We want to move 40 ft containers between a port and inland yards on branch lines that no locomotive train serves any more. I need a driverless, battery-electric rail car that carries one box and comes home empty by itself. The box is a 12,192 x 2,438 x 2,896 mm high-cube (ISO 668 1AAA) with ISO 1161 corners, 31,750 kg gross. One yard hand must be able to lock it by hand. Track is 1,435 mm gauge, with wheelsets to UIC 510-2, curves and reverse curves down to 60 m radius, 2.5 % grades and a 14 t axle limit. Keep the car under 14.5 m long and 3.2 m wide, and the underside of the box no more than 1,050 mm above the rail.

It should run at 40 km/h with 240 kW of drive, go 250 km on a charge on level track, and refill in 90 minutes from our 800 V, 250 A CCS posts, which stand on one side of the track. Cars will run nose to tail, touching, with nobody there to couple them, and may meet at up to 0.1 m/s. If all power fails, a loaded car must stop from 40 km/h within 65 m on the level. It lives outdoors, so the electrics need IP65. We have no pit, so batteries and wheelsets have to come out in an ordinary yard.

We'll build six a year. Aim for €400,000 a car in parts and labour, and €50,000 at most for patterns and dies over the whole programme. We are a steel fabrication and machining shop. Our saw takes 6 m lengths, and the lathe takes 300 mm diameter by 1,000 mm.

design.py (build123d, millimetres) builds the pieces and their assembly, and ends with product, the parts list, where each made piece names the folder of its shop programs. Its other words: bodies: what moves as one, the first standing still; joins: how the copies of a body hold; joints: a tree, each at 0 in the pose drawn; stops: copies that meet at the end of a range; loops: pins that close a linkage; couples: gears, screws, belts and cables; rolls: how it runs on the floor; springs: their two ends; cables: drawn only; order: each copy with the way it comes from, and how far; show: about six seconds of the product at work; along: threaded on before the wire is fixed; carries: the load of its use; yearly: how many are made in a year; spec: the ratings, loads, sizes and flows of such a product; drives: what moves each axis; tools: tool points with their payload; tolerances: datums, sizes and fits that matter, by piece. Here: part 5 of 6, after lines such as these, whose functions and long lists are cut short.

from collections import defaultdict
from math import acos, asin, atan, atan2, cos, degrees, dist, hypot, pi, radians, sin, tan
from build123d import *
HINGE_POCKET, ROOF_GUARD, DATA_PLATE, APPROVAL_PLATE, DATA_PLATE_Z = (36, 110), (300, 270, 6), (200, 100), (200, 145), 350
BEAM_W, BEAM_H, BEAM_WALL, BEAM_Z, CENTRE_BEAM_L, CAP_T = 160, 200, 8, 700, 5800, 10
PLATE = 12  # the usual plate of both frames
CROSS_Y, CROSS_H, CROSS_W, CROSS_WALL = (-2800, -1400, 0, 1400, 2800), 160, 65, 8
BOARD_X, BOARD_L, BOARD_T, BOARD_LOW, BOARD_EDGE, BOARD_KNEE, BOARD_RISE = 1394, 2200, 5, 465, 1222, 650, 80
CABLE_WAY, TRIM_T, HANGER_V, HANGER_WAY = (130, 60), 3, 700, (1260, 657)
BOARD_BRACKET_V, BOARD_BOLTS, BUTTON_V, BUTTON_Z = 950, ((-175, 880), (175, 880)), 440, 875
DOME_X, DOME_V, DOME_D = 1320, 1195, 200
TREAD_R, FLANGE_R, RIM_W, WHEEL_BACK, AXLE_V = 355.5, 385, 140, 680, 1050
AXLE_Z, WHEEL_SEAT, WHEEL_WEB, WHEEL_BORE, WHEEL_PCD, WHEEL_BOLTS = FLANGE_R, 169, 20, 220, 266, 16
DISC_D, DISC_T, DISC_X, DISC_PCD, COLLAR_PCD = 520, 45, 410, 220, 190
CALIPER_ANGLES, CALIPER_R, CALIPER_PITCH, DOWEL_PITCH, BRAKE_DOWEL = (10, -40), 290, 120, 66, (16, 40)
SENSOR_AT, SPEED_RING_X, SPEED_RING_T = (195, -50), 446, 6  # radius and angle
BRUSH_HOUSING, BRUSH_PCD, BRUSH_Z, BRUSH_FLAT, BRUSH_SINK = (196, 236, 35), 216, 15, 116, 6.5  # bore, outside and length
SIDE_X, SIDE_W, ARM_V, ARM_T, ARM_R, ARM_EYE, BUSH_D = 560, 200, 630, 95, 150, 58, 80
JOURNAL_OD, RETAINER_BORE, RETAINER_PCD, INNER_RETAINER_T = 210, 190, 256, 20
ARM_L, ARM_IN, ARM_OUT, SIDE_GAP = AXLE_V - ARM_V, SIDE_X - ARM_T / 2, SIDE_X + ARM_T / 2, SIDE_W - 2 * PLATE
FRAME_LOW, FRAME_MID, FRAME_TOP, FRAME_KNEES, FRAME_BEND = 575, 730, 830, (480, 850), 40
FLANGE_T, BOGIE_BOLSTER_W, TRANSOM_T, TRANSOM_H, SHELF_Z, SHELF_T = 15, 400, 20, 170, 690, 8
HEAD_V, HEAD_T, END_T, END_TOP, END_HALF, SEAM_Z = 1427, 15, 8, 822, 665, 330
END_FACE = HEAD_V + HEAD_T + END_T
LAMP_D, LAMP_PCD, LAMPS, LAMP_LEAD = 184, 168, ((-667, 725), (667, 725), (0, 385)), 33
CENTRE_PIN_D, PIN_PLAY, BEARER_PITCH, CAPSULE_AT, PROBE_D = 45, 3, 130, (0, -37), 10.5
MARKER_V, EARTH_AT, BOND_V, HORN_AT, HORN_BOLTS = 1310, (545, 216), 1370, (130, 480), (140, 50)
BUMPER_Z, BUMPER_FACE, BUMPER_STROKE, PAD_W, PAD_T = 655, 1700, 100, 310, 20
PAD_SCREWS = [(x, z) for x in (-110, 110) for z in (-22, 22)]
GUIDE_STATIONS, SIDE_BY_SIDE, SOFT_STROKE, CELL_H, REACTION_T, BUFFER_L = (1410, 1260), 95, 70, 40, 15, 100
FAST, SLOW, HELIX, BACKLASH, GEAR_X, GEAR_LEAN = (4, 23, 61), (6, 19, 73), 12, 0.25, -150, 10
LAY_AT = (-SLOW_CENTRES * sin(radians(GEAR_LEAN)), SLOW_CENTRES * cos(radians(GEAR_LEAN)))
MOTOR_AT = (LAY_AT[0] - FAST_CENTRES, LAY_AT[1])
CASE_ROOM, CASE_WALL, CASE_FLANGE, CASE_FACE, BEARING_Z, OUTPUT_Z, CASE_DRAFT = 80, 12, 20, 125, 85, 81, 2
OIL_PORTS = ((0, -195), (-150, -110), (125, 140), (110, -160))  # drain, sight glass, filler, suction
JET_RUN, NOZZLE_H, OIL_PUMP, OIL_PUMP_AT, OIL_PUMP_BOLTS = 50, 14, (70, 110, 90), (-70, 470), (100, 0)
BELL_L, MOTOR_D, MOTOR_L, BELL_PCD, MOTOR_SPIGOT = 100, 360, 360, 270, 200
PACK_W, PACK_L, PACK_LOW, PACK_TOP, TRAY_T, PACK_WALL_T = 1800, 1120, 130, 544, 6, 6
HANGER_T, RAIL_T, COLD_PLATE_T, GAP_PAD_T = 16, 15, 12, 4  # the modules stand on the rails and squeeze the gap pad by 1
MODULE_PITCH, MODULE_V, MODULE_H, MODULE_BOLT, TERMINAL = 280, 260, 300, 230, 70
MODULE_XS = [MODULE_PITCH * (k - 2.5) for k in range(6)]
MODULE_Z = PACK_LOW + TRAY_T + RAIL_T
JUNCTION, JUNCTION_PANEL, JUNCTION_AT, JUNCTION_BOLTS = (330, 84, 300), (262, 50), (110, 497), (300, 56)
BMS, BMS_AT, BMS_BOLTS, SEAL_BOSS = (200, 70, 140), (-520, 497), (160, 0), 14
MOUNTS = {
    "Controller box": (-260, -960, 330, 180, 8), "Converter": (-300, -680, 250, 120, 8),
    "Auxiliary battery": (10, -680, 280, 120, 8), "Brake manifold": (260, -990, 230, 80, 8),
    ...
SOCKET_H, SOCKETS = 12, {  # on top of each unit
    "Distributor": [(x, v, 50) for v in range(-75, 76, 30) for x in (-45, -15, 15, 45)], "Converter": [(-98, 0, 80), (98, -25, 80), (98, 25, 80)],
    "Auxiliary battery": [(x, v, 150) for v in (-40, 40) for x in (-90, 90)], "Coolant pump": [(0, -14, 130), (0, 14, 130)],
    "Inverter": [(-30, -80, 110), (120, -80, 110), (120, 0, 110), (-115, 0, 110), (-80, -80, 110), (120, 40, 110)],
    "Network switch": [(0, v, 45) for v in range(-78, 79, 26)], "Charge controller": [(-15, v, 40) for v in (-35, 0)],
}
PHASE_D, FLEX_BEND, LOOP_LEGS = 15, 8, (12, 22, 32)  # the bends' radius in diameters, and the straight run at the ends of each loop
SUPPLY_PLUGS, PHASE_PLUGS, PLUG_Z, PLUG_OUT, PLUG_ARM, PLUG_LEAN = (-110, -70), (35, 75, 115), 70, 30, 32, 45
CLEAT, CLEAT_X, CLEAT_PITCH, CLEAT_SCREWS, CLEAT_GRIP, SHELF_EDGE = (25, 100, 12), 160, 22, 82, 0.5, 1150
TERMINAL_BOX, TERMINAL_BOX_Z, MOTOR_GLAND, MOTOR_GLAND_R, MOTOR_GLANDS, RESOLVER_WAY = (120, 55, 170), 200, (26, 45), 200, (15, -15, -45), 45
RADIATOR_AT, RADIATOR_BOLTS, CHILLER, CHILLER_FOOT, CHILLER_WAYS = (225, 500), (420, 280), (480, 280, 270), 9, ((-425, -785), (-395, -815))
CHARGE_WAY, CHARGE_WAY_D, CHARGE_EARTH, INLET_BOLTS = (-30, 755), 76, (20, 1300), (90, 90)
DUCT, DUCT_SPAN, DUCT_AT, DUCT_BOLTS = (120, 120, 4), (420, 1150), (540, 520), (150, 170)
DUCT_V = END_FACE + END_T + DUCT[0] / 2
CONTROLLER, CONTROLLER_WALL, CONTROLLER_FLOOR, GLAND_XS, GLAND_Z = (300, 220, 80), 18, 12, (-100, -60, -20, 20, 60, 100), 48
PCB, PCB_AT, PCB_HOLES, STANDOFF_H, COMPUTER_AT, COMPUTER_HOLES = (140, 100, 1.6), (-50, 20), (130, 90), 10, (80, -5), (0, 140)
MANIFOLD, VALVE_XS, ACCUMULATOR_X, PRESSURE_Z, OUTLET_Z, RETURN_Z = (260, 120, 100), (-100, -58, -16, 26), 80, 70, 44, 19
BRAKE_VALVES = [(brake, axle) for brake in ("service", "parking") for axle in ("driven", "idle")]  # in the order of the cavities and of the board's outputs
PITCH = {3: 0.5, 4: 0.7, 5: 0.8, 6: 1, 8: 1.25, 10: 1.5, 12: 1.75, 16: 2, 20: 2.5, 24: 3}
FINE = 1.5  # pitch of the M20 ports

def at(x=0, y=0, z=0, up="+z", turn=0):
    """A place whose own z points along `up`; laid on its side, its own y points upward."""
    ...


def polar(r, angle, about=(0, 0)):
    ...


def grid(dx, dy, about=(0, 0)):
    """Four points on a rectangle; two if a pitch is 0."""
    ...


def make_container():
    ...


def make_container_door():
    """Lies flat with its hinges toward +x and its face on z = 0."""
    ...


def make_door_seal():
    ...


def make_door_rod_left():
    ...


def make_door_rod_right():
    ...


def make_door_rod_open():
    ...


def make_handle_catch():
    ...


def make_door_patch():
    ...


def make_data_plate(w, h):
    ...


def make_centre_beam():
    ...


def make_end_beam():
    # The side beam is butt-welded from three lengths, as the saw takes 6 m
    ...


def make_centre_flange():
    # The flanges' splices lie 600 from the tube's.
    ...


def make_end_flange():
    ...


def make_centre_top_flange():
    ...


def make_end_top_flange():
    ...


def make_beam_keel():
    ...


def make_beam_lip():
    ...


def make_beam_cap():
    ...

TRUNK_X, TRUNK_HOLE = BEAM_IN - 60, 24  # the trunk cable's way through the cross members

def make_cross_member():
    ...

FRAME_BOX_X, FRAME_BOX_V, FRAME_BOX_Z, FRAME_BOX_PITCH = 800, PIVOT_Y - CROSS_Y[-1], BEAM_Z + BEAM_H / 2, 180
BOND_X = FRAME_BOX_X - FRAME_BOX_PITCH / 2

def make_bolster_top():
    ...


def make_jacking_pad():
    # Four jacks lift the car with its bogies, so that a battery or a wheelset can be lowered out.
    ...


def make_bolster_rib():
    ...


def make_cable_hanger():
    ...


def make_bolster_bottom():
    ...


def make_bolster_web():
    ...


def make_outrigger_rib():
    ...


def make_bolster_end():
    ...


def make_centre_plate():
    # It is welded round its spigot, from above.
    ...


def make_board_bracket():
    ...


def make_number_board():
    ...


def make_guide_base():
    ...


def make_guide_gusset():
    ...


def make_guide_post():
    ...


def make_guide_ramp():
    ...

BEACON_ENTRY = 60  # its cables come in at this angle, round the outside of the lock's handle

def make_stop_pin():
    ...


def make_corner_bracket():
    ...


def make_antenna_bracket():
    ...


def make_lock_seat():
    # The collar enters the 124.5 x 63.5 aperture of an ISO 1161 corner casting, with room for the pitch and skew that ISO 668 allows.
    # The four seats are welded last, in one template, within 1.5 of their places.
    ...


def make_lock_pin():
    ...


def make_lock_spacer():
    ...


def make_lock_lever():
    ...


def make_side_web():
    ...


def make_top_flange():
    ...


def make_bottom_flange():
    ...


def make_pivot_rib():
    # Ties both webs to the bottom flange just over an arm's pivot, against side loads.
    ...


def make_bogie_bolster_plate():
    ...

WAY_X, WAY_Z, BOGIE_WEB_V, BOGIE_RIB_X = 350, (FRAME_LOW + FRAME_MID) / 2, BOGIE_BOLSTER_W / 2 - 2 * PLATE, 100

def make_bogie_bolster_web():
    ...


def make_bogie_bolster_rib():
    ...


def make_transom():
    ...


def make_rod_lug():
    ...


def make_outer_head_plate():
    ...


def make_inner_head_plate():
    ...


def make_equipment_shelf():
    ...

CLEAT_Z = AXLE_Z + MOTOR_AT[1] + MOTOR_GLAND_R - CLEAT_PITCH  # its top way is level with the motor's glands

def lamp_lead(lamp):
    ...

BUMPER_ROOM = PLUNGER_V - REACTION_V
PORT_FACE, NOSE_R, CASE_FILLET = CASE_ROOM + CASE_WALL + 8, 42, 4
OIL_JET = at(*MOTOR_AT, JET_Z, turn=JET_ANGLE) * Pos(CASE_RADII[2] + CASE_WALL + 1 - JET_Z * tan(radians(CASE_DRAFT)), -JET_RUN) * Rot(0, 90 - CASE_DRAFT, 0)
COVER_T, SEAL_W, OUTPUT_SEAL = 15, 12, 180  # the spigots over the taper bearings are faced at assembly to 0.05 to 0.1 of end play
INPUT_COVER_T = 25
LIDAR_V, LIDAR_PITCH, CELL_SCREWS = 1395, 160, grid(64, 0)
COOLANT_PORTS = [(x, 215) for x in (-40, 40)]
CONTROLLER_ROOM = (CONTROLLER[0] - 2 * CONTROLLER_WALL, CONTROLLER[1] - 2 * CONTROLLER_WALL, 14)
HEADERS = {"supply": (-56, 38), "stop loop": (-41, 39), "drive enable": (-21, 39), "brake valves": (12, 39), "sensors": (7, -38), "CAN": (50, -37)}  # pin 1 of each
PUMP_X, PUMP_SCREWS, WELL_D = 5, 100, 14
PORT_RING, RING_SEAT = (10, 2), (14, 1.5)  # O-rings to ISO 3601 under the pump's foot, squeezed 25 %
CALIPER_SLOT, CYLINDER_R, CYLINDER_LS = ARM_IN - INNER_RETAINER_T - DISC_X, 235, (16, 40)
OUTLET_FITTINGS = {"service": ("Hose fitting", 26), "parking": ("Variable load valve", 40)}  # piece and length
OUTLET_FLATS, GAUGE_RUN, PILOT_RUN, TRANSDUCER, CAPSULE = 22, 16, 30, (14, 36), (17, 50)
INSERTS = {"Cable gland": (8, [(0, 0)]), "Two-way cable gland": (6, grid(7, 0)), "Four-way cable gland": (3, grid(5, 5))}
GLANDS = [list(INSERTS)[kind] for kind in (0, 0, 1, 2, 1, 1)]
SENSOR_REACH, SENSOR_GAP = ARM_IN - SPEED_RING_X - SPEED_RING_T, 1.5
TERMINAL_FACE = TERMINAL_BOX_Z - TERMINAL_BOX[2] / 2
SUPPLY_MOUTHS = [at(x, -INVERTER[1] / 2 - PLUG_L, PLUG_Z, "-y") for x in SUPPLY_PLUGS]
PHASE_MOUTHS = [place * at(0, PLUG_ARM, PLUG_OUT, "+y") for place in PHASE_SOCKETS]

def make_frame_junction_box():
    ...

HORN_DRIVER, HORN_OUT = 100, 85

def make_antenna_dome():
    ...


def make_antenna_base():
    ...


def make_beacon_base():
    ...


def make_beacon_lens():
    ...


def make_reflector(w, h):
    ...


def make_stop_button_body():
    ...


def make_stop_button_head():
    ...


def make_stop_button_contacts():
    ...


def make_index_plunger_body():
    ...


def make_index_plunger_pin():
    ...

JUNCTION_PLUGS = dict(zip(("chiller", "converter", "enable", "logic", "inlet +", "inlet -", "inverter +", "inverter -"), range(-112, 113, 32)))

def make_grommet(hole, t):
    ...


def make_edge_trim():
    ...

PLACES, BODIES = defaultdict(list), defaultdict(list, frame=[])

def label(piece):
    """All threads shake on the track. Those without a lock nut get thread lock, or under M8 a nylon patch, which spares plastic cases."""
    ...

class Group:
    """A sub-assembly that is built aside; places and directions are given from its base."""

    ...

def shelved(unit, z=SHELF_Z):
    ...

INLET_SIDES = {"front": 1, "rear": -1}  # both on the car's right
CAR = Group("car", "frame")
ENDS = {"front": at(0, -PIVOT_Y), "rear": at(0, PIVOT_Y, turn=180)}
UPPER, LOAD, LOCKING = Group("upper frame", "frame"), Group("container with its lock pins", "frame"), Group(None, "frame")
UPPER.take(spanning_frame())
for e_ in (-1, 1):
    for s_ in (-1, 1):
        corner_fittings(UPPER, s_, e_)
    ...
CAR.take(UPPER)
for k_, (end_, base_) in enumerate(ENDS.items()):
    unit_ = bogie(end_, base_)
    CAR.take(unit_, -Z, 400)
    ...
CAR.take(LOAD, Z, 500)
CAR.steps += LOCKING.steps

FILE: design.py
# Each bogie has its own supply. Ties that bind the cables into looms are left off
# Nothing lies higher than TOP_LANE, which is 25 under the floor of a laden container.
# 708 V, 230 Ah: junction box > six modules > service disconnect with the 350 A fuse > six modules > junction box; with the plug pulled, two unconnected rows
#   of 354 V are left, under their boots. Behind the box's two main contactors and precharge, a 50 mm2 screened pair goes
#   to the inverter (170 A, 400 A peak), and 2 x 4 mm2 through a 16 A fuse each to the converter (5 A) and the chiller (5 A). Three 50 mm2 phases go to the motor:
#   flexible screened rail cable to EN 50264-3-1, held by the cleat and by the motor's glands, with a slack loop between that takes the arm's swing.
# Charging: the inlet's 50 mm2 pair (250 A) has a 315 A fuse and two contactors of its own, checked for welding; they close only on a locked plug. The charge controller
#   has the inlet's pilot, proximity, lock and pin temperatures on one cable, and bars the drive over CAN while a plug is in. A 25 mm2 core earths the inlet to the frame.
# 24 V, 125 A: converter and auxiliary battery > 25 mm2 pair > distributor, whose fused solid-state outputs feed, each by its own cable, with CAN where needed:
#   hydraulic pump 21 A, fan 8 A, coolant pump 6 A, oil pump 3 A, chiller's pump and fan 10 A, three headlamps 1.7 A each, two marker lamps, network switch 4 A,
#   computer 2 A, control board 4 A, inverter logic 2 A, junction box and battery manager 2 A, charge controller 3 A, the frame's terminal box 3 A,
#   horn 6 A, the chain of four pressure transducers and the weighing capsule 0.2 A. The horn rings its bell tone before every start, and sounds at crossings.
# Earth: the 708 V side floats, watched by the insulation monitor. All cases are screwed to the bogie frame on masked faces; the motor is bonded by the screens
#   of its phases, the spanning frame by a 50 mm2 strap across each swivel, and the bogie frame to the rails by such a strap to the enclosed brush on each axle's bronze ring.
# 5 V and 3.3 V, 0.5 A: made on the control board.
# Motor: driven by the inverter; its resolver and winding sensors and the driven axle's speed sensor are inverter inputs, passed on by CAN.
# Data: camera, lidar, radar and radio take power and Ethernet from the network switch, which serves the computer. A further link crosses the swivel to the switch in
#   the frame's terminal box, and so reaches the domes, which hold their own receivers, and by the trunk the other bogie.
# Board inputs: the idle axle's speed sensor and the bumper's load cell, each on its own cable.
# Brakes: the board's four MOSFET outputs (0.6 A each) work the valves, in the order of BRAKE_VALVES; a hose goes from each to its caliper.
#   A transducer on each hose reports the caliper's pressure by CAN: it closes the valve's loop, shows a dragging brake, and proves all brakes before a run.
# Stop circuit: each board sends two normally closed channels, one at 24 V and one at 0 V, through all eight buttons to two force-guided relays. Each relay has its own
#   screened pair to one input of the inverter's safe torque off and to one main contactor, and either drops both parking valves. A stop holds until it is reset.
# The variable load valves then let the spring brakes on as far as the weighing capsule's pilot pressure allows, with no power: from 1800 N m an axle on the bare car
#   (adhesion 0.13) to the full 5000 on the laden one, which stops from 40 km/h in 52 m. While 24 V lasts the service brakes add what the load allows, with slide control.
# Cooling: the cells have a loop of their own through the chiller. Inverter and motor (8.4 kW at rated power) run 28 K over the air on the radiator's loop.
# Gear oil: the pump draws from the sump, and feeds the fast mesh, both lay bearings and the input bearings whenever the drive is on.

ORANGE, LEAD, HOSE, EARTH = "#e8661a rubber", "black rubber", "dark grey rubber", "#7aa327 rubber"
TOP_LANE = 890
MOTOR_X, MOTOR_V, MOTOR_Z = GEAR_X + CASE_FACE + BELL_L, AXLE_V + MOTOR_AT[0], AXLE_Z + MOTOR_AT[1]


def panel(plug):
    return JUNCTION_AT[0] + JUNCTION_PLUGS[plug], PACK_L / 2 + 26, JUNCTION_AT[1]


def up_from_panel(plug, lane, level):
    """From a small plug of the junction box, up behind the transom and on through the bolster."""
    x, v, z = panel(plug)
    return [(x, v, z), (x, v + 38, z), (x, v + 10, level), (lane, v + 10, level), *through_bolster(lane)[::-1]]


def down_to(unit, k, level):
    x, v, z = socket(unit, k)
    return (x, v, level), (x, v, z)


def to_chiller(k, level):
    x, v = CHILLER_WAYS[k]
    return (x, v, level), (x, v, 600), (-CHILLER[0] / 2, v, 600)


def to_inlet(end, dx, dz):
    """Out through the head plate and along the duct; (dx, dz) is the cable's place in the bundle."""
    s, x, z = INLET_SIDES[end], CHARGE_WAY[0] + dx, CHARGE_WAY[1] + dz
    v, low = DUCT_V - s * dx, DUCT_AT[1] + dz
    return (x, v, z), (s * (DUCT_SPAN[0] - 60), v, low), (s * (DUCT_SPAN[1] + END_T - 70), v, low)


def traction_cables(g, end):
    box, face, level = f"{end} gearbox", MOTOR_X + TERMINAL_FACE, MOTOR_Z + MOTOR_GLAND_R
    plug = lambda mouth: tuple((shelved("Inverter") * mouth).position)
    under_motor = lambda x, v, z: [(x, v, z), (x, 660, z), (x, 750, 432), (x, 890, 432), (x, 1060, 560)]
    lug_x, lug_z, near_side, back = MODULE_XS[0] - TERMINAL, MODULE_Z + MODULE_H + 20, JUNCTION_AT[0] - JUNCTION[0] / 2, PACK_L / 2 - PACK_WALL_T - JUNCTION[2]
    g.cable(15, ORANGE, (lug_x, 120, lug_z), (lug_x, 190, lug_z), (-872, 300, lug_z), (-872, 461, lug_z), (-872, 461, 273))
    g.cable(15, ORANGE, (lug_x, -120, lug_z), (lug_x, -200, lug_z), (-872, -200, 505), (-872, 479, 505), (-872, 479, 273))
    g.cable(15, ORANGE, (-lug_x, 120, lug_z), (-lug_x, 190, lug_z), (-lug_x, 385, 505), (near_side + JUNCTION[0], 385, 505))
    g.cable(15, ORANGE, (-lug_x, -120, lug_z), (-lug_x, -200, lug_z), (740, -340, 505), (180, -340, 505), (180, back, 505))
    g.cable(5, LEAD, (-560, 414, 485), (-560, 220, 485), (700, 220, 485), (700, -260, 485), (-700, -260, 485), (-700, -260, MODULE_Z + MODULE_H))
    g.cable(6, LEAD, (BMS_AT[0] + BMS[0] / 2, 480, BMS_AT[1]), (near_side, 480, BMS_AT[1]))
    for k, pole in enumerate("+-"):
        dx, (x, z) = 30 * k - 15, CHARGE_WAY
        g.cable(15, ORANGE, *under_motor(*panel(f"inlet {pole}")), (65 + dx, 1060, z), (50 + dx, 1240, z), (x + dx, 1330, z), *to_inlet(end, dx, 0))
        x, v, z = plug(SUPPLY_MOUTHS[k])
        g.cable(15, ORANGE, *under_motor(*panel(f"inverter {pole}")), (x, 1060, z), (x, v, z))
    for k, (mouth, gland, leg) in enumerate(zip(PHASE_MOUTHS, MOTOR_GLANDS, LOOP_LEGS)):  # the loops lie one inside the other, and open as the motor rises
        (x, v, z), high = plug(mouth), CLEAT_Z + (k - 1) * CLEAT_PITCH
        corner, hold = (x - (high - z) * tan(radians(PLUG_LEAN)), v, high), (CLEAT_X - CLEAT[0] / 2, v, high)
        g.cable(PHASE_D, ORANGE, (x, v, z), corner, hold, bend=FLEX_BEND, loop=g.slack_loop(hold, box, (face - MOTOR_GLAND[1], MOTOR_V + gland, level), leg))
    x, v, z = socket("Inverter", 0)
    hold = (CLEAT_X - CLEAT[0] / 2, 1050, TOP_LANE)  # the resolver's lead loops inside the phases
    g.cable(8, LEAD, (x, v, z), (x, v, TOP_LANE), (x + 25, *hold[1:]), hold, bend=FLEX_BEND, loop=g.slack_loop(hold, box, (face, MOTOR_V + RESOLVER_WAY, level), LOOP_LEGS[0]))
    g.cable(10, ORANGE, *up_from_panel("converter", -386, 805), (-386, -600, 830), *down_to("Converter", 0, 830))
    g.cable(10, ORANGE, *up_from_panel("chiller", -400, 790), (-425, -620, 815), *to_chiller(0, 815))
    (x, v), z = CHARGE_EARTH, SHELF_Z + 10
    g.cable(8, EARTH, (x, v + 50, z), (x, v + 68, z), (CHARGE_WAY[0] + 4, HEAD_V - 20, CHARGE_WAY[1] - 18), *to_inlet(end, 4, -18))
    g.cable(8, LEAD, *down_to("Charge controller", 1, CHARGE_WAY[1] + 18)[::-1], (CHARGE_WAY[0], HEAD_V - 30, CHARGE_WAY[1] + 18), *to_inlet(end, 0, 18))


def earth_straps(g, end):
    """From each axle's brush to a lug on the bogie frame, and in a slack loop across the swivel."""
    x, v, (lug_x, lug_z), lane = ARM_IN - INNER_RETAINER_T - BRUSH_Z, AXLE_V + BRUSH_FLAT + 68, EARTH_AT, 640
    for t, kind in ((-1, "idle"), (1, "driven")):
        on_arm = [(f"{end} {kind} arm B", t * x, t * y, AXLE_Z) for y in (v, v + 100)]
        on_frame = [(t * across, t * y, h) for across, y, h in ((lane, v + 100, lug_z + 60), (lane, HEAD_V - 10, lug_z), (lug_x + 50, HEAD_V - 10, lug_z))]
        g.cable(10, EARTH, *on_arm, *on_frame)
    z, face = FRAME_TOP + 10, FRAME_BOX_V - 10
    g.cable(10, EARTH, (SIDE_X, BOND_V + 50, z), (SIDE_X, 1560, z), (SIDE_X, 1680, 540), ("frame", BOND_X, face, 540), ("frame", BOND_X, face, FRAME_BOX_Z - 50))


def socket(unit, k):
    x, v, z = SOCKETS[unit][k]
    return MOUNTS[unit][0] + x, MOUNTS[unit][1] + v, SHELF_Z + z + SOCKET_H


def through_bolster(x):
    """Over both transoms and through the bogie bolster, from the outer end to the inner one."""
    return [(x, v, z) for v, z in ((-510, 790), (-400, WAY_Z), (400, WAY_Z), (510, 790))]


def over_swivel(lane, k):
    """From the bolster to the frame's terminal box, in a slack loop; k is the cable's place among three."""
    x, end = -420 + 18 * k, 25 * k - FRAME_BOX_X
    return [*through_bolster(lane), (x, 640, 860), (x, 1520, 860), (x - 15, 1640, 560),
            ("frame", end, 1760, 560), ("frame", end, 1800, FRAME_BOX_Z), ("frame", end, FRAME_BOX_V - 70, FRAME_BOX_Z)]


def from_gland(k, level, way=0):
    """From just inside one of the controller's glands, out through one way of its insert, and up."""
    (cx, cv), (dx, dz) = MOUNTS["Controller box"][:2], INSERTS[GLANDS[k]][1][way]
    x, v, z = cx + GLAND_XS[k] + dx, -797 - dz, SHELF_Z + GLAND_Z + dz
    return [(x, cv + CONTROLLER_ROOM[1] / 2 - 2, z), (x, v, z), (x, v, level)]


def to_header(g, start, name, pin=0):
    """The cores of a cable, from its gland to their plug on the board."""
    x, v = (sum(parts) for parts in zip(MOUNTS["Controller box"], PCB_AT, HEADERS[name]))
    over = [(x + pin, way, start[2]) for way in sorted({v, max(v, start[1] - 50)}, reverse=True)]
    g.cable(2.5, LEAD, start, (start[0], start[1] - 12, start[2]), *over, (x + pin, v, SHELF_Z + CONTROLLER_FLOOR + STANDOFF_H + PCB[2]))


def to_computer(level, way):
    (x, _, z), *outside = from_gland(5, level, way)
    return *outside[::-1], (x, MOUNTS["Controller box"][1] + COMPUTER_AT[1] + 60, z)


def to_capsule(dx):
    """Past the auxiliary battery and through the bolster's web."""
    return (175 + dx, -780, 800), (175 + dx, -510, 800), (dx, -300, WAY_Z), (dx, CAPSULE_AT[1] - CAPSULE[0] / 2, WAY_Z)


def low_voltage_cables(g, end):
    outlets = iter(range(len(SOCKETS["Distributor"])))

    def feed(d, level, *corners, finish=LEAD):
        """From the distributor's next socket up to its own level, and on."""
        g.cable(d, finish, *down_to("Distributor", next(outlets), level)[::-1], *corners)

    # Outer end
    feed(8, 815, (-270, -1190, 815), (-270, -1250, 450), (0, -1370, LAMPS[2][1]), (0, -END_FACE, LAMPS[2][1]))
    for s in (-1, 1):
        x, z = lamp_lead(LAMPS[s > 0])
        feed(8, 845, (s * 130, -1215, 845), (x, -1215, 845), (x, -1400, 845), (x, -1400, z), (x, -END_FACE, z))
    for s in (-1, 1):
        feed(5, 870, (s * 130, -1240, 870), (s * SIDE_X, -1240, 870), (s * SIDE_X, 25 - MARKER_V, 870))
    feed(7, 808, (-255, -1175, 808), (-255, -1200, HORN_AT[1]), (0, HORN_OUT - HEAD_V, HORN_AT[1]), (HORN_AT[0] - HORN_DRIVER / 2, HORN_OUT - HEAD_V, HORN_AT[1]))
    # On the equipment shelf
    (mx, mv), (d, h) = MOUNTS["Brake manifold"][:2], TRANSDUCER
    xs, v, top = [mx + x for x in VALVE_XS], mv - MANIFOLD[1] / 2 - GAUGE_RUN, SHELF_Z + OUTLET_Z + OUTLET_FLATS / 2 + 8 + h
    feed(5, 825, (100, v, 825), (xs[0], v, 825), (xs[0], v, top))
    for a, b in zip(xs, xs[1:]):
        g.cable(5, LEAD, (a + d / 2, v, top - 10), (b - d / 2, v, top - 10))
    feed(5, 800, (110, -850, 800), *to_capsule(-3))
    x = MOUNTS["Brake manifold"][0] + PUMP_X
    feed(10, 835, (x, -715, 835), (x, -715, SHELF_Z + MANIFOLD[2] / 2 + 46))
    feed(8, 805, *from_gland(0, 805)[::-1])
    for header in (("supply", 0), ("supply", 5), ("CAN",)):
        to_header(g, from_gland(0, 805)[0], *header)
    feed(6, 835, *to_computer(835, 0))
    feed(7, 825, (330, -800, 825), *down_to("Network switch", 6, 825))
    feed(7, 820, *to_chiller(1, 820))
    for k, finish in enumerate(("red rubber", LEAD)):
        feed(10, TOP_LANE, *down_to("Auxiliary battery", k, TOP_LANE), finish=finish)
        g.cable(10, finish, *down_to("Converter", k + 1, TOP_LANE)[::-1], *down_to("Auxiliary battery", k + 2, TOP_LANE))
    # Inner end
    feed(10, 865, (200, -830, 865), (335, -620, 820), *through_bolster(335), (400, 640, 870), (415, 1050, 880), *down_to("Inverter", 2, 880))
    feed(8, 850, (215, -830, 850), (320, -620, 810), *up_from_panel("logic", 320, 790)[::-1])
    feed(7, 880, (230, -830, 880), (365, -620, 820), *through_bolster(365), (448, 620, 790), (448, 1090, 790), (405, 1090, 640), (225, 1230, 560), (225, 1280, RADIATOR_AT[1]), (225, HEAD_V - 105, RADIATOR_AT[1]))
    x, z = OIL_PUMP_AT[0] + OIL_PUMP[0] / 2, OIL_PUMP_AT[1]
    feed(6, 872, (245, -830, 872), (380, -620, 820), *through_bolster(380), (448, 620, 800), (448, 1100, 800), (405, 1100, 650), (20, 1290, 540), (20, 1350, z), (x, 1350, z))
    feed(7, 850, (-300, -790, 850), (-316, -620, 830), *through_bolster(-316), (-325, 640, 880), (-325, 1100, 880), *down_to("Coolant pump", 0, 880))
    feed(7, 842, (-290, -790, 842), (-306, -620, 830), *through_bolster(-306), (-312, 640, 880), (-312, 1090, 880), *down_to("Charge controller", 0, 880))
    feed(12, 870, (-330, -790, 870), (-371, -620, 840), *over_swivel(-371, -1))


def control_cables(g, end):
    """The board's own cables, and the inverter's speed sensor."""
    def lead(k, way, level, header, *corners):
        start = from_gland(k, level, way)
        g.cable(INSERTS[GLANDS[k]][0], LEAD, *start, *corners)
        to_header(g, start[0], *header)

    lead(1, 0, 858, ("stop loop",), (-360, -620, 830), *over_swivel(-360, 0))
    lead(2, 0, 875, ("drive enable",), (260, -797, 875), (350, -620, 820), *through_bolster(350), (412, 640, 870), (427, 1050, 880), *down_to("Inverter", 5, 880))
    lead(2, 1, 868, ("drive enable", 7.62), (250, -790, 868), (305, -620, 820), *up_from_panel("enable", 305, 802)[::-1])
    mx, mv = MOUNTS["Brake manifold"][:2]
    for k, x in enumerate(mx + x for x in VALVE_XS):
        lead(3, k, 882, ("brake valves", 3.81 + 7.62 * k), (x, -830, 882), (x, mv, 882), (x, mv, SHELF_Z + MANIFOLD[2] + 78))
    lead(4, 1, 800, ("sensors", 11.43), (-240, -1110, 800), (-240, -1110, 585), (0, -1090, 585), (0, -1152, 585), (0, -1152, BUMPER_Z - 50))
    idle, driven, (x, v, z) = f"{end} idle arm B", f"{end} driven arm B", (ARM_IN + 48, *polar(*SENSOR_AT, (AXLE_V, AXLE_Z)))
    lead(4, 0, 812, ("sensors", 3.81), (-420, -1160, 812), (-420, -1300, 650), (-380, -1340, 420), (idle, -430, -1300, z), (idle, -590, -1300, z), (idle, -590, -v, z), (idle, -x, -v, z))
    g.cable(5, LEAD, *down_to("Inverter", 1, 850)[::-1], (425, 1110, 850), (425, 1110, 660), (425, 1290, 600), (360, 1290, 420),
            (driven, 430, 1300, z), (driven, 590, 1300, z), (driven, 590, v, z), (driven, x, v, z))


def data_cables(g, end):
    eye = END_TOP + SHELF_T + 28
    routes = [(840, (400, -1150, 840), (0, -1230, 790), (0, 45 - LIDAR_V, 790)),  # lidar
              (eye, (408, -1170, eye), (0, -1280, eye), (0, -1360, eye)),  # camera head
              (eye, (424, -1200, eye), (265, -1300, eye), (265, -1385, eye)),  # radar
              (866, (416, -1130, 866), (-345, -1180, 866), (-345, -1325, 866)),  # radio
              (828, *to_computer(828, 1)),
              (TOP_LANE, (300, -570, TOP_LANE), (-297, -570, 820), *over_swivel(-297, 1))]
    for k, (level, *corners) in enumerate(routes):
        g.cable(6, "#2a7f86 rubber", *down_to("Network switch", k, level)[::-1], *corners)


def brake_hoses(g, end):
    (mx, mv), high = MOUNTS["Brake manifold"][:2], SHELF_Z + OUTLET_Z
    for valve_x, (brake, kind) in zip(VALVE_XS, BRAKE_VALVES):
        k, arm = ("service", "parking").index(brake), f"{end} {kind} arm A"
        x, (v, z) = DISC_X - 60 - CYLINDER_LS[k], polar(CYLINDER_R, CALIPER_ANGLES[k], (AXLE_V, AXLE_Z))
        port, mouth = mx + valve_x, mv - MANIFOLD[1] / 2 - OUTLET_FITTINGS[brake][1]
        if kind == "idle":
            g.cable(9, HOSE, (port, mouth, high), (port, mouth - 15, high), (port + 25, -1160, high), (port + 25, -1180, 600), (x - 50, -1350, 520),
                    (arm, x - 50, -v - 30, z + 40), (arm, x - 50, -v, z), (arm, x, -v, z))
        else:
            lane = -348 + 16 * k
            g.cable(9, HOSE, (port, mouth, high), (port, mouth - 34, high), (port, mouth - 34, TOP_LANE), (lane, -800, TOP_LANE), (lane, -620, 850), *through_bolster(lane),
                    (lane - 40, 700, 790), (lane - 40, 1130, 790), (lane + 30, 1190, 600), (45 - x, 1370, 560), (arm, 45 - x, v + 60, z + 30), (arm, 45 - x, v, z), (arm, -x, v, z))
    # The weighing capsule's pilot line, to both variable load valves
    a, b, v, low = mx + VALVE_XS[2], mx + VALVE_XS[3], mv - MANIFOLD[1] / 2 - PILOT_RUN, SHELF_Z + 10
    g.cable(5, HOSE, *to_capsule(3)[::-1], (116, -860, 800), (116, -1000, low), (116, v, low), (a, v, low), (a, v, high - OUTLET_FLATS / 2))
    g.cable(5, HOSE, (a + OUTLET_FLATS / 2 + 1, v, high), (b - OUTLET_FLATS / 2 - 1, v, high))


def coolant_hoses(g, end):
    box, barrel = f"{end} gearbox", MOTOR_V + MOTOR_D / 2 - 8
    # Pump > inverter > motor > radiator > tank
    g.cable(16, HOSE, *down_to("Coolant pump", 1, TOP_LANE)[::-1], *down_to("Inverter", 3, TOP_LANE))
    g.cable(16, HOSE, *down_to("Inverter", 4, TOP_LANE)[::-1], (220, 1085, TOP_LANE), (250, 1075, MOTOR_Z), (box, 250, barrel, MOTOR_Z))
    g.cable(16, HOSE, (box, 370, barrel, MOTOR_Z), (box, 370, 1060, MOTOR_Z), (300, 1150, 560), (385, 1280, 620), (385, HEAD_V - 50, 620))
    g.cable(16, HOSE, (30, 1400, 620), (-370, 1400, 645), (-370, 1170, 645), (-370, 1170, 770), (-370, 1270, 770))
    g.cable(16, HOSE, (-260, 1330, 730), (-200, 1330, 730))
    # Chiller > both cold plates in series > chiller
    edge, low = 3 * MODULE_PITCH, PACK_LOW + TRAY_T + COLD_PLATE_T / 2
    for (x, port), z, v in zip(COOLANT_PORTS, (320, 290), (MODULE_V, -MODULE_V)):
        g.cable(16, HOSE, (x, -PACK_L / 2 - 18, port), (x, -670, port), (x, -670, SHELF_Z - SHELF_T - CHILLER[2]))
        g.cable(10, HOSE, (x, 18 - PACK_L / 2, port), (x, -505, port), (x, -505, z), (876, -505, z), (876, v, z), (876, v, low), (edge, v, low))
    g.cable(10, HOSE, (-edge, MODULE_V, low), (-876, MODULE_V, low), (-876, -MODULE_V, low), (-edge, -MODULE_V, low))


def oil_hoses(g, end):
    box, (px, pz), lay = f"{end} gearbox", OIL_PUMP_AT, (AXLE_V + LAY_AT[0], AXLE_Z + LAY_AT[1])
    v, z = AXLE_V + OIL_PORTS[3][0], AXLE_Z + OIL_PORTS[3][1]
    g.cable(14, HOSE, (box, GEAR_X + PORT_FACE + NOZZLE_H, v, z), (box, 20, v, z), (20, 1380, z), (px, 1380, 330), (px, 1380, pz - OIL_PUMP[1] / 2))
    outlets = [[(x, v, 600), (x, v, pz + OIL_PUMP[1] / 2)] for x, v in grid(30, 25, (px, 1362))]
    for outlet, s, thick, (v, z) in zip(outlets, (-1, -1, 1), (COVER_T, INPUT_COVER_T, COVER_T), (lay, (MOTOR_V, MOTOR_Z), lay)):
        x = GEAR_X + s * (CASE_FACE + thick + NOZZLE_H)
        g.cable(8, HOSE, (box, x, v, z), (box, x + s * 28, v, z), (x + s * 28, 1150, 640), (x + s * 10, 1290, 620), *outlet)
    tip, over = (tuple((at(GEAR_X, AXLE_V, AXLE_Z, "+x") * OIL_JET * Pos(0, 0, h)).position) for h in (NOZZLE_H, NOZZLE_H + 45))
    g.cable(8, HOSE, (box, *tip), (box, *over), (box, -30, 850, 800), (-30, 1150, 800), (-30, 1200, 620), *outlets[3])


def frame_cables(g, end):
    """From the terminal box to the stop buttons, beacons and antennas on both sides of one bogie."""
    lanes = iter(range(-56, 57, 16))
    for s in (-1, 1):
        def run(d, x, z, *corners):
            lane, v = next(lanes) - FRAME_BOX_X, FRAME_BOX_V - 35 + 10 * s
            g.cable(d, LEAD, (lane, v, FRAME_BOX_Z - 55), (lane, v, z), (s * x, v, z), *((s * cx, cv, cz) for cx, cv, cz in corners))

        back, under = BOARD_X + BOARD_T - 47, BEAM_Z - PLATE
        run(8, 1240, 672, (1240, BUTTON_V + 90, 672), (1300, BUTTON_V + 8, 672), (1300, BUTTON_V + 8, BUTTON_Z), (back, BUTTON_V + 8, BUTTON_Z))
        g.cable(8, LEAD, *((s * x, t * (BUTTON_V - 8), z) for t in (1, -1) for x, z in ((back, BUTTON_Z), (1300, BUTTON_Z), (1300, 700))[::t]))
        bend, entry = (polar(r, BEACON_ENTRY, (DOME_X, -DOME_V)) for r in (100, 66))
        round_handle = lambda x, z: (x, z, (x, -HANGER_V - 60, z), (bend[0], -BOARD_BRACKET_V, z), (*bend, z))
        run(6, *round_handle(1210, under - 45), (*entry, under - 45))
        run(5, *round_handle(1225, under - 29), (DOME_X, -DOME_V, under - 29), (DOME_X, -DOME_V, BEAM_Z + 20))
        if end == "front":
            run(5, DOME_X, 650, (DOME_X, DOME_V, 650), (DOME_X, DOME_V, BEAM_Z + 20))


for end_, base_ in ENDS.items():
    for lay_in in (traction_cables, earth_straps, low_voltage_cables, control_cables, data_cables, brake_hoses, coolant_hoses, oil_hoses):
        lay_in(Group(None, f"{end_} bogie", base_), end_)
    frame_cables(Group(None, "frame", base_), end_)
CAR.cable(14, LEAD, *((x, y, FRAME_BOX_Z) for x, y in ((-FRAME_BOX_X - 75, CROSS_Y[0] - 50), (-TRUNK_X, CROSS_Y[0] - 50), (-TRUNK_X, 58), (TRUNK_X, 58),
                                                     (TRUNK_X, CROSS_Y[-1] + 50), (FRAME_BOX_X + 75, CROSS_Y[-1] + 50))))

# ======== Pieces

DARK, BLACK, YELLOW = "#3b4f56 paint", "#232f33 paint", "#e0a310 paint"
S235, S355, C45, CRMO = "mild steel S235", "structural steel S355", "steel C45", "alloy steel 42CrMo4"
MADE = {
    (S355, DARK): "Centre beam, End beam, Centre flange, End flange, Centre top flange, End top flange, Beam lip, Beam keel, Beam cap, Cross member, Bolster top, Bolster bottom, Bolster web, Outrigger rib, Bolster end, Centre plate, "
                  "Corner bracket, Antenna bracket, Lock seat, Stop pin, Jacking pad, Bolster rib",
    (S235, DARK): "Board bracket, Number board, Cable hanger",
    (S235, BLACK): "Guide base, Guide gusset, Guide post, Guide ramp, Battery tray, Battery wall, Connector wall, Battery rim, Battery hanger, Battery spine, Module rail",
    (S355, BLACK): "Side web, Top flange, Bottom flange, Bogie bolster plate, Bogie bolster web, Bogie bolster rib, Transom, Rod lug, Outer head plate, Inner head plate, Equipment shelf, "
                   "Inverter shelf, Cleat post, Sensor shelf, Bumper housing, Bumper back wall, End plate, Inner end plate, Skirt, Bolster bowl, Swing arm, Outer retainer, Sensor retainer, "
                   "Caliper plate, Reaction rod, Plunger tube, Plunger plate, Pusher, Striker, Spring post, Bumper pad, Axle cap, Pivot rib, Inlet duct, Duct foot, Inlet plate",
    (S355, "#74302a paint"): "Clamp ring",
    (S355, "zinc steel"): "Lock lever, Lock spacer, Speed ring, Reaction plate, Long sleeve, Short sleeve, Lift stop, Spring seat, Hanger shim",
    (S355, "grey paint"): "Output cover, Lay cover, Input cover, Motor plate",
    (S355, "steel"): "Short gear spacer, Long gear spacer, Shaft washer",
    (C45, BLACK): "Wheel hub, Hub spacer, Disc hub, Axle collar",
    (CRMO, BLACK): "Idle axle, Driven axle",
    (CRMO, "zinc steel"): "Lock pin, Centre pin",
    (CRMO, "ground steel"): "Main gear, Lay shaft, Lay wheel, Input shaft",
    (C45, "polished steel"): "Wheel",
    ("ductile iron", "grey paint"): "Motor side case, Brake side case, Bell housing",
    ("spring steel", BLACK): "Outer spring, Inner spring, Sensing spring",
    ("acetal (POM)", "black plastic"): "Bowl liner, Thrust collar",
    ("PTFE", "dark grey plastic"): "Bumper guide",
    ("rubber EPDM", "black rubber"): "Controller gasket",
    ("rubber CR", "black rubber"): "Rocker pad",  # 60 Shore A
    ("phosphor bronze", "bronze"): "Slip ring",
    ("felt", "grey felt"): "Felt ring",
    ("foam", "black rubber"): "Battery gasket, Panel gasket, Manager gasket",  # closed-cell EPDM
    ("aluminium 5052-H32", BLACK): "Battery lid",
    ("aluminium 5052-H32", "anodised aluminium"): "Controller lid",
    ("aluminium 6061-T6", "anodised aluminium"): "Controller box, Brake manifold, Brush housing",
    ("copper", "copper"): "Busbar",
    ("FR4", "green"): "Control board",
}


def thread(male, d, start, end, pitch=None):
    return {"male": male, "d": d, "pitch": pitch or PITCH[d], "from": list(start), "to": list(end)}


def tapped(d, points, z0, z1):
    return [thread(False, d, (*p, z0), (*p, z1)) for p in points]


def stem(length, d=20, pitch=FINE):
    return [thread(True, d, (0, 0, 0), (0, 0, -length), pitch)]


def bought(what, material, finish, kg, threads=None, **more):
    return {"bought": what, "material": material, "finish": finish, "grams": round(kg * 1000), **({"threads": threads} if threads else {}), **more}


def load(finish, kg):
    return bought("40 ft high-cube freight container, ISO 668 1AAA", "steel", finish, kg, prop=True)

def bearing(name, what, inner_kg, outer_kg):
    return {f"{name} {part}": bought(what, "bearing steel 100Cr6", "ground steel", kg) for part, kg in (("inner", inner_kg), ("outer", outer_kg))}


MOTOR = "permanent-magnet traction motor 700 V 120 kW, 365 N m rated, 910 N m peak, liquid-cooled, with resolver, winding sensors and three strain-relief EMC glands, shaft end 45 v6"
BUTTON = "sealed outdoor emergency stop mushroom switch IP69K, 22 mm hole, four NC contacts, with rear cover"
PLUNGER = "index plunger M20x1.5, pin 12, travel 13, with rest position"
GAUGE_THREAD = [thread(False, 10, (0, OUTLET_FLATS / 2, GAUGE_RUN), (0, OUTLET_FLATS / 2 - 7, GAUGE_RUN), 1)]
CALIPER_THREADS = tapped(16, grid(0, CALIPER_PITCH, (CALIPER_R, 0)), 0, 30)
BOUGHT = {
    "Container": load(YELLOW, 3770), "Container door": load(YELLOW, 130), "Door seal": load("black rubber", 12), "Door rod left": load("galvanised steel", 11),
    "Door rod right": load("galvanised steel", 11), "Door rod open": load("galvanised steel", 11), "Handle catch": load("galvanised steel", 0.6), "Data plate": load("stainless steel", 0.3),
    "Approval plate": load("stainless steel", 0.45), "Door patch": load(YELLOW, 0.8),
    **bearing("Axle bearing", "sealed double-row taper roller bearing 352028, 140 x 210 x 95", 6.8, 4),
    **bearing("Output bearing", "taper roller bearing 32930, 150 x 210 x 38", 2.5, 1.4),
    **bearing("Lay bearing", "gearbox taper roller bearing 60 x 110 x 29.75 (size 32212, case-carburised)", 0.77, 0.38),
    **bearing("Input bearing", "cylindrical roller bearing NU 210, 50 x 90 x 20", 0.25, 0.24),
    **bearing("Thrust bearing", "four-point ball bearing QJ 210, 50 x 90 x 20", 0.28, 0.25),
    "Output seal": bought("radial shaft seal 150 x 180 x 12, FKM", "rubber FKM", "brown rubber", 0.2),
    "Input seal": bought("radial shaft seal 50 x 72 x 12, FKM", "rubber FKM", "brown rubber", 0.04),
    "Pivot bush": bought("bonded rubber pivot bush 80 x 95, core 24 x 176", "steel", "black rubber", 1.2),
    "Pivot bush core": bought("bonded rubber pivot bush 80 x 95, core 24 x 176", "steel", "zinc steel", 1.2),
    "Rod bush": bought("bonded rubber bush 90 x 70, core 60 x 24 x 80, 30 kN", "steel", "black rubber", 0.7),
    "Rod bush core": bought("bonded rubber bush 90 x 70, core 60 x 24 x 80, 30 kN", "steel", "zinc steel", 1.5),
    "Damper body": bought("hydraulic rail damper, 100 stroke, 15 kN s/m, blow-off at 6 kN", "steel", "#2d5c8a paint", 4.5),
    "Damper rod": bought("hydraulic rail damper, 100 stroke, 15 kN s/m, blow-off at 6 kN", "steel", BLACK, 2),
    "Bump stop": bought("rubber buffer 80 x 20, M10, 90 Shore A", "rubber NR", "black rubber", 0.22, stem(14, 10, PITCH[10])),
    "Shock buffer": bought("rubber buffer 100 x 100, M16, 90 Shore A, 60 kN at 30 mm", "rubber NR", "black rubber", 1.2, stem(35, 16, PITCH[16])),
    "Side bearer": bought("constant-contact side bearer, rubber and steel, 45 high", "steel", "black rubber", 2.5),
    "Brake disc": bought("ventilated brake disc 520 x 45", "cast iron", "grey cast iron", 44),
    "Service caliper": bought("hydraulic disc brake caliper with pads, 120 bar, 7000 N m, bare seat with two dowel holes", "ductile iron", "dark grey paint", 16, CALIPER_THREADS),
    "Parking caliper": bought("spring-applied parking brake caliper with pads and manual release, 5000 N m, bare seat with two dowel holes", "ductile iron", "dark red paint", 19, CALIPER_THREADS),
    "Wheel speed sensor": bought("Hall wheel speed sensor (axle encoder) 24 V, M20x1.5", "stainless steel", "stainless steel", 0.2, stem(SENSOR_REACH - SENSOR_GAP)),
    "Earthing brush": bought("sprung metal-graphite earthing brush in a sealed cartridge holder, M20x1.5", "brass", "brass", 0.3, stem(18)),
    "Traction motor housing": bought(MOTOR, "aluminium", "cast aluminium", 30),
    "Traction motor stator": bought(MOTOR, "copper", "copper", 80), "Traction motor rotor": bought(MOTOR, "steel", "steel", 58),
    "Gear coupling": bought("curved-tooth gear coupling half with sleeve, insulated, 45 bore for a shrink fit, 1400 N m", CRMO, "blackened steel", 3),
    "Coupling hub": bought("crowned hub of a curved-tooth gear coupling, 45 bore for a shrink fit, 1400 N m", CRMO, "blackened steel", 0.9),
    "Lay key": bought("parallel key DIN 6885 A 20 x 12 x 50", C45, "steel", 0.08), "Input key": bought("parallel key DIN 6885 A 14 x 9 x 28", C45, "steel", 0.025),
    "Drain plug": bought("magnetic drain plug M20x1.5", "steel", "zinc steel", 0.08, stem(14)),
    "Sight glass": bought("oil sight glass M20x1.5", "brass", "brass", 0.05, stem(14)),
    "Filler breather": bought("filler plug with breather M20x1.5", "brass", "brass", 0.09, stem(14)),
    "Load cell": bought("compression load cell 100 kN with amplifier, 24 V", "stainless steel", "stainless steel", 2, tapped(16, [(0, 0)], CELL_H, CELL_H - 22) + tapped(10, CELL_SCREWS, 0, 20)),
    "Bumper damper body": bought("hydraulic damper, 110 stroke, 2 kN s/m", "steel", BLACK, 1.6, stem(14, 12, PITCH[12])),
    "Bumper damper rod": bought("hydraulic damper, 110 stroke, 2 kN s/m", "steel", "chrome", 0.4, tapped(12, [(0, 0)], BUMPER_ROOM, BUMPER_ROOM - 22)),
    "Battery module": bought("lithium-ion battery module 59 V 230 Ah (13600 Wh) with cell monitor, protection and thermistors", "aluminium", "aluminium", 72,
                             tapped(8, grid(2 * TERMINAL, 0, (0, TERMINAL - MODULE_V)), MODULE_H + 10, MODULE_H - 6)),
    "Cold plate": bought("extruded liquid cold plate 1680 x 390 x 12", "aluminium", "aluminium", 12),
    "Cable lug": bought("crimp cable lug 50 mm2, M8", "copper", "tin", 0.05),
    "Junction box": bought("high-voltage junction box 800 V 300 A: two main contactors, precharge, two charge contactors with weld check and 315 A fuse, "
                           "two 16 A branch fuses, insulation monitor, sealed and interlocked connector panel", "aluminium", "orange plastic", 11, tapped(8, grid(*JUNCTION_BOLTS), 0, 16)),
    "Battery manager": bought("battery management master unit 24 V, CAN", "aluminium", "aluminium", 1.2, tapped(8, grid(*BMS_BOLTS), 0, 16)),
    "Service disconnect": bought("manual service disconnect 800 V with 350 A fuse and flange seal", "PA6-GF30", "dark red plastic", 1),
    "Pressure vent": bought("pressure-equalising vent M20x1.5 with O-ring", "PA6", "light grey plastic", 0.03, stem(16)),
    "Coolant fitting": bought("coolant bulkhead fitting M20x1.5 with O-ring", "stainless steel", "stainless steel", 0.08, stem(18)),
    "Inverter": bought("traction inverter 800 V 400 A, liquid-cooled, with safe torque off and right-angle phase plugs", "aluminium", "cast aluminium", 12),
    "Cleat half": bought("half of a three-way cable clamp for 15 mm cables, with EPDM liners and flared mouths", "aluminium", "anodised aluminium", 0.06),
    "Converter": bought("DC-DC converter 700 V to 24 V 3000 W", "aluminium", "cast aluminium", 4.5),
    "Auxiliary battery": bought("LiFePO4 battery 24 V 40 Ah with protection and thermistor", "PP", "black plastic", 10),
    "Distributor": bought("solid-state power distributor 24 V 125 A with CAN, 24 fused and keyed sockets", "aluminium", "black anodised aluminium", 1.8),
    "Coolant pump": bought("coolant pump 24 V 150 W", "PPS-GF40", "black plastic", 1.6), "Coolant tank": bought("coolant expansion tank 2 l", "PP", "white plastic", 2.4),
    "Radiator with fan": bought("radiator 390 x 300 with fan 24 V 200 W", "aluminium", "black paint", 7),
    "Charge inlet": bought("CCS charge inlet 800 V 250 A with cap, plug lock and pin thermistors", "PA6-GF30", "black plastic", 1.5),
    "Charge controller": bought("sealed CCS charge controller 24 V: pilot and ISO 15118 modem, proximity, lock driver, CAN", "aluminium", "cast aluminium", 0.5),
    "Network switch": bought("sealed gigabit Ethernet switch 24 V, six M12 ports with PoE", "aluminium", "black anodised aluminium", 0.9),
    "Battery chiller": bought("battery chiller 700 V, 4 kW of cooling: compressor, condenser, 24 V fan and pump, tank, CAN", "aluminium", BLACK, 28),
    "Gap pad": bought("soft thermal gap pad 1680 x 390 x 4, 3 W/m K, tacky", "silicone", "grey rubber", 7),
    "Burst vent": bought("battery burst vent, 90 bore, opens at 0.2 bar, with flange seal", "PA6-GF30", "black plastic", 0.15),
    "Oil pump": bought("self-priming gear oil pump 24 V 60 W, 3 l/min, with filter, pressure switch and four outlets", "aluminium", "black paint", 2),
    "Oil nozzle": bought("hose fitting M12x1.5 with 1.5 oil jet and seal", "steel", "zinc steel", 0.03, stem(8, 12)),
    "Oil strainer": bought("suction fitting M20x1.5 with strainer and seal", "steel", "zinc steel", 0.08, stem(14)),
    "Variable load valve": bought("pilot-operated variable load valve for a spring brake, M12x1.5 adjustable stud with seal, gauge port: free inward; outward it holds a pressure "
                                  "that falls as the pilot's rises, then bleeds off in 10 s", "steel", "zinc steel", 0.15, stem(12, 12) + GAUGE_THREAD),
    "Weighing capsule": bought("oil-filled flush-diaphragm load capsule 100 bar, M12x1.5, with pilot line and CAN pressure sensor 24 V", "stainless steel", "stainless steel", 0.14, stem(12, 12)),
    "Pressure transducer": bought("sealed pressure sensor 250 bar, 24 V, M10x1 with seal, CAN in and out", "stainless steel", "stainless steel", 0.05, stem(6, 10, 1)),
    "Pump O-ring": {"bought": "ORING {}x{}".format(*PORT_RING), "material": "rubber NBR", "finish": "black rubber"},
    "Brake dowel": bought("hardened dowel pin ISO 8735 16 x 40, with pulling thread", "bearing steel 100Cr6", "ground steel", 0.056),
    "Busbar cover": bought("push-on busbar insulating boot 1000 V, UL 94 V-0", "silicone", "orange rubber", 0.05),
    "Lug boot": bought("push-on terminal insulating boot 1000 V, UL 94 V-0", "silicone", "orange rubber", 0.03),
    "Horn": bought("sealed electronic rail horn with bell tone, 24 V 150 W, 126 dB(A) at 1 m, CAN", "aluminium", "black paint", 3.5),
    "Hydraulic pump": bought("hydraulic power unit 24 V 500 W, 140 bar, with reservoir, check and relief valves and pressure switch", "aluminium", "black paint", 6),
    "Brake valve": bought("three-way proportional pressure valve 24 V, M20x1.5 cartridge with seals", "steel", "black plastic", 0.4, stem(12)),
    "Accumulator": bought("diaphragm accumulator 0.16 l, 160 bar, M20x1.5", "steel", "black paint", 0.9, stem(12)),
    "Gallery plug": bought("screw plug M20x1.5 with seal", "steel", "zinc steel", 0.06, stem(12)),
    "Hose fitting": bought("brake hose fitting with gauge port, M12x1.5 adjustable stud with seal", "steel", "zinc steel", 0.08, stem(12, 12) + GAUGE_THREAD),
    **{name: bought(f"cable gland M20x1.5, IP68, with O-ring and sealing insert {len(ways)} x {d} mm", "brass", "nickel", 0.04, stem(10)) for name, (d, ways) in INSERTS.items()},
    "Gasket limiter": bought("compression limiter ring 6.6 x 12 x 2.8", "stainless steel", "stainless steel", 0.002),
    "Grommet": bought("rubber grommet, 14 bore, for a 24 hole in 8 plate", "rubber EPDM", "black rubber", 0.006),
    "Web grommet": bought("rubber grommet, 14 bore, for a 24 hole in 12 plate", "rubber EPDM", "black rubber", 0.007),
    "Charge grommet": bought("rubber grommet, 66 bore, for a 76 hole in 15 plate", "rubber EPDM", "black rubber", 0.03),
    "Edge trim": bought("rubber edge trim for 12 plate, cut to 330", "rubber EPDM", "black rubber", 0.025),
    "Standoff M3x10": bought("hexagon standoff M3 x 10, male-female", "brass", "nickel", 0.002, stem(6, 3, PITCH[3]) + tapped(3, [(0, 0)], STANDOFF_H, STANDOFF_H - 7)),
    "Vehicle computer": bought("fanless vehicle computer 24 V 40 W, Ethernet and CAN", "aluminium", "black anodised aluminium", 0.9),
    "Stereo camera": bought("sealed camera head with three lenses, PoE", "aluminium", "dark grey paint", 1.2),
    "Camera lens": bought("sealed camera head with three lenses, PoE", "glass", "chrome", 0.01),
    "Lidar": bought("forward solid-state lidar, PoE, 120 degrees", "aluminium", "aluminium", 1), "Radar": bought("77 GHz radar, PoE", "ASA", "white plastic", 0.8),
    "Radio box": bought("vehicle-to-vehicle radio modem with its aerial, PoE", "aluminium", BLACK, 1.1),
    "Marker lamp": bought("amber LED marker lamp 24 V 3 W", "PC", "#e8a23a plastic", 0.2),
    "Headlamp": bought("7 inch LED headlamp 24 V 40 W", "aluminium", "black paint", 1.3), "Headlamp lens": bought("7 inch LED headlamp 24 V 40 W", "PC", "chrome", 0.3),
    "Antenna dome": bought("dome antenna with satellite receiver and radio modem, PoE, M24 stud", "ASA", "white plastic", 0.8),
    "Antenna base": bought("dome antenna with satellite receiver and radio modem, PoE, M24 stud", "aluminium", "dark grey paint", 0.7, stem(PLATE + 18, 24, PITCH[24])),
    "Beacon base": bought("red LED beacon 24 V 10 W", "PC", "black plastic", 0.3), "Beacon lens": bought("red LED beacon 24 V 10 W", "PC", "#c8341e plastic", 0.2),
    "Side reflector": bought("self-adhesive orange retroreflective film 100 wide", "PVC", "#d9781a plastic", 0.5),
    "Board reflector": bought("self-adhesive orange retroreflective film 100 wide, 600 long", "PVC", "#d9781a plastic", 0.06),
    "Corner reflector": bought("self-adhesive orange retroreflective film 420 x 200", "PVC", "#d9781a plastic", 0.08),
    "Stop button body": bought(BUTTON, "PA6", "black plastic", 0.014, stem(13, 22)), "Stop button head": bought(BUTTON, "PA6", "red plastic", 0.014),
    "Stop button contacts": bought(BUTTON, "PA6", "grey plastic", 0.032, [thread(False, 22, (0, 0, -BOARD_T), (0, 0, -13), FINE)]),
    "Index plunger body": bought(PLUNGER, "steel", "zinc steel", 0.066, stem(33)), "Index plunger pin": bought(PLUNGER, "steel", "red plastic", 0.066),
    "Frame junction box": bought("sealed terminal box with glands, for 24 V and the stop loops, with a PoE Ethernet switch", "aluminium", "dark grey paint", 0.9),
}
STANDARDS = {"Bolt": "ISO4017", "Screw": "ISO4762", "Countersunk screw": "ISO10642", "Lock nut": "ISO7040", "Thin nut": "ISO4035", "Dowel": "ISO2338", "Stop rod": "ROD"}
FASTENER_FINISH = {"Countersunk screw": "black zinc flake steel", "Dowel": "stainless steel"}
PIECES = {name: {"folder": name.lower().replace(" ", "_"), "material": material, "finish": finish} for (material, finish), names in MADE.items() for name in names.split(", ")}
PIECES["Plunger plate"]["threads"] = tapped(20, [(-SIDE_BY_SIDE, 0)], 0, PAD_T) + tapped(12, PAD_SCREWS, 0, PAD_T)
PIECES |= BOUGHT
PIECES |= {label(name): {"bought": f"{STANDARDS[kind]} {size}", "finish": FASTENER_FINISH.get(kind, "zinc flake steel")}
           for name in PLACES if name not in PIECES for kind, size in [name.rsplit(" ", 1)]}


def copies(name, piece):
    return [place * piece for place in PLACES[name]]


if __name__ == "__main__":
    assembly = Compound(children=[
        *copies("Container", make_container()),  # Container
        *copies("Container door", make_container_door()),  # Container door
        *copies("Door seal", make_door_seal()),  # Door seal
        *copies("Door rod left", make_door_rod_left()),  # Door rod left
        *copies("Door rod open", make_door_rod_open()),  # Door rod open
        *copies("Door rod right", make_door_rod_right()),  # Door rod right
        *copies("Handle catch", make_handle_catch()),  # Handle catch
        *copies("Data plate", make_data_plate(*DATA_PLATE)),  # Data plate
        *copies("Approval plate", make_data_plate(*APPROVAL_PLATE)),  # Approval plate
        *copies("Door patch", make_door_patch()),  # Door patch
        *copies("Cross member", make_cross_member()),  # Cross member
        *copies("Centre beam", make_centre_beam()),  # Centre beam
        *copies("Beam lip", make_beam_lip()),  # Beam lip
        *copies("End beam", make_end_beam()),  # End beam
        *copies("Centre flange", make_centre_flange()),  # Centre flange
        *copies("End flange", make_end_flange()),  # End flange
        *copies("Centre top flange", make_centre_top_flange()),  # Centre top flange
        *copies("End top flange", make_end_top_flange()),  # End top flange
        *copies("Beam keel", make_beam_keel()),  # Beam keel
        *copies("Jacking pad", make_jacking_pad()),  # Jacking pad
        *copies("Beam cap", make_beam_cap()),  # Beam cap
        *copies("Lock seat", make_lock_seat()),  # Lock seat
        *copies("Corner bracket", make_corner_bracket()),  # Corner bracket
        *copies("Stop pin", make_stop_pin()),  # Stop pin
        *copies("Cable hanger", make_cable_hanger()),  # Cable hanger
        *copies("Board bracket", make_board_bracket()),  # Board bracket
        *copies("Antenna bracket", make_antenna_bracket()),  # Antenna bracket
        *copies("Bolster web", make_bolster_web()),  # Bolster web
        *copies("Bolster bottom", make_bolster_bottom()),  # Bolster bottom
        *copies("Centre plate", make_centre_plate()),  # Centre plate
        *copies("Bolster rib", make_bolster_rib()),  # Bolster rib
        *copies("Bolster top", make_bolster_top()),  # Bolster top
        *copies("Outrigger rib", make_outrigger_rib()),  # Outrigger rib
        *copies("Bolster end", make_bolster_end()),  # Bolster end
        *copies("Grommet", make_grommet(TRUNK_HOLE, CROSS_WALL)),  # Grommet
        *copies("Edge trim", make_edge_trim()),  # Edge trim
        *copies("Lock pin", make_lock_pin()),  # Lock pin
        *copies("Lock spacer", make_lock_spacer()),  # Lock spacer
        *copies("Lock lever", make_lock_lever()),  # Lock lever
        *copies("Index plunger body", make_index_plunger_body()),  # Index plunger body
        *copies("Index plunger pin", make_index_plunger_pin()),  # Index plunger pin
        *copies("Antenna base", make_antenna_base()),  # Antenna base
        *copies("Antenna dome", make_antenna_dome()),  # Antenna dome
        *copies("Beacon base", make_beacon_base()),  # Beacon base
        *copies("Beacon lens", make_beacon_lens()),  # Beacon lens
        *copies("Number board", make_number_board()),  # Number board
        *copies("Stop button body", make_stop_button_body()),  # Stop button body
        *copies("Stop button head", make_stop_button_head()),  # Stop button head
        *copies("Stop button contacts", make_stop_button_contacts()),  # Stop button contacts
        *copies("Corner reflector", make_reflector(420, 200)),  # Corner reflector
        *copies("Board reflector", make_reflector(600, 100)),  # Board reflector
        *copies("Guide base", make_guide_base()),  # Guide base
        *copies("Guide gusset", make_guide_gusset()),  # Guide gusset
        *copies("Guide post", make_guide_post()),  # Guide post
        *copies("Guide ramp", make_guide_ramp()),  # Guide ramp
        *copies("Frame junction box", make_frame_junction_box()),  # Frame junction box
        *copies("Side reflector", make_reflector(CENTRE_BEAM_L - 20, 100)),  # Side reflector
        *copies("Bogie bolster plate", make_bogie_bolster_plate()),  # Bogie bolster plate
        *copies("Bogie bolster web", make_bogie_bolster_web()),  # Bogie bolster web
        *copies("Bogie bolster rib", make_bogie_bolster_rib()),  # Bogie bolster rib
        *copies("Side web", make_side_web()),  # Side web
        *copies("Bottom flange", make_bottom_flange()),  # Bottom flange
        *copies("Pivot rib", make_pivot_rib()),  # Pivot rib
        *copies("Top flange", make_top_flange()),  # Top flange
        *copies("Transom", make_transom()),  # Transom
        *copies("Rod lug", make_rod_lug()),  # Rod lug
        *copies("Equipment shelf", make_equipment_shelf()),  # Equipment shelf
        *copies("Outer head plate", make_outer_head_plate()),  # Outer head plate
        *copies("Inner head plate", make_inner_head_plate()),  # Inner head plate
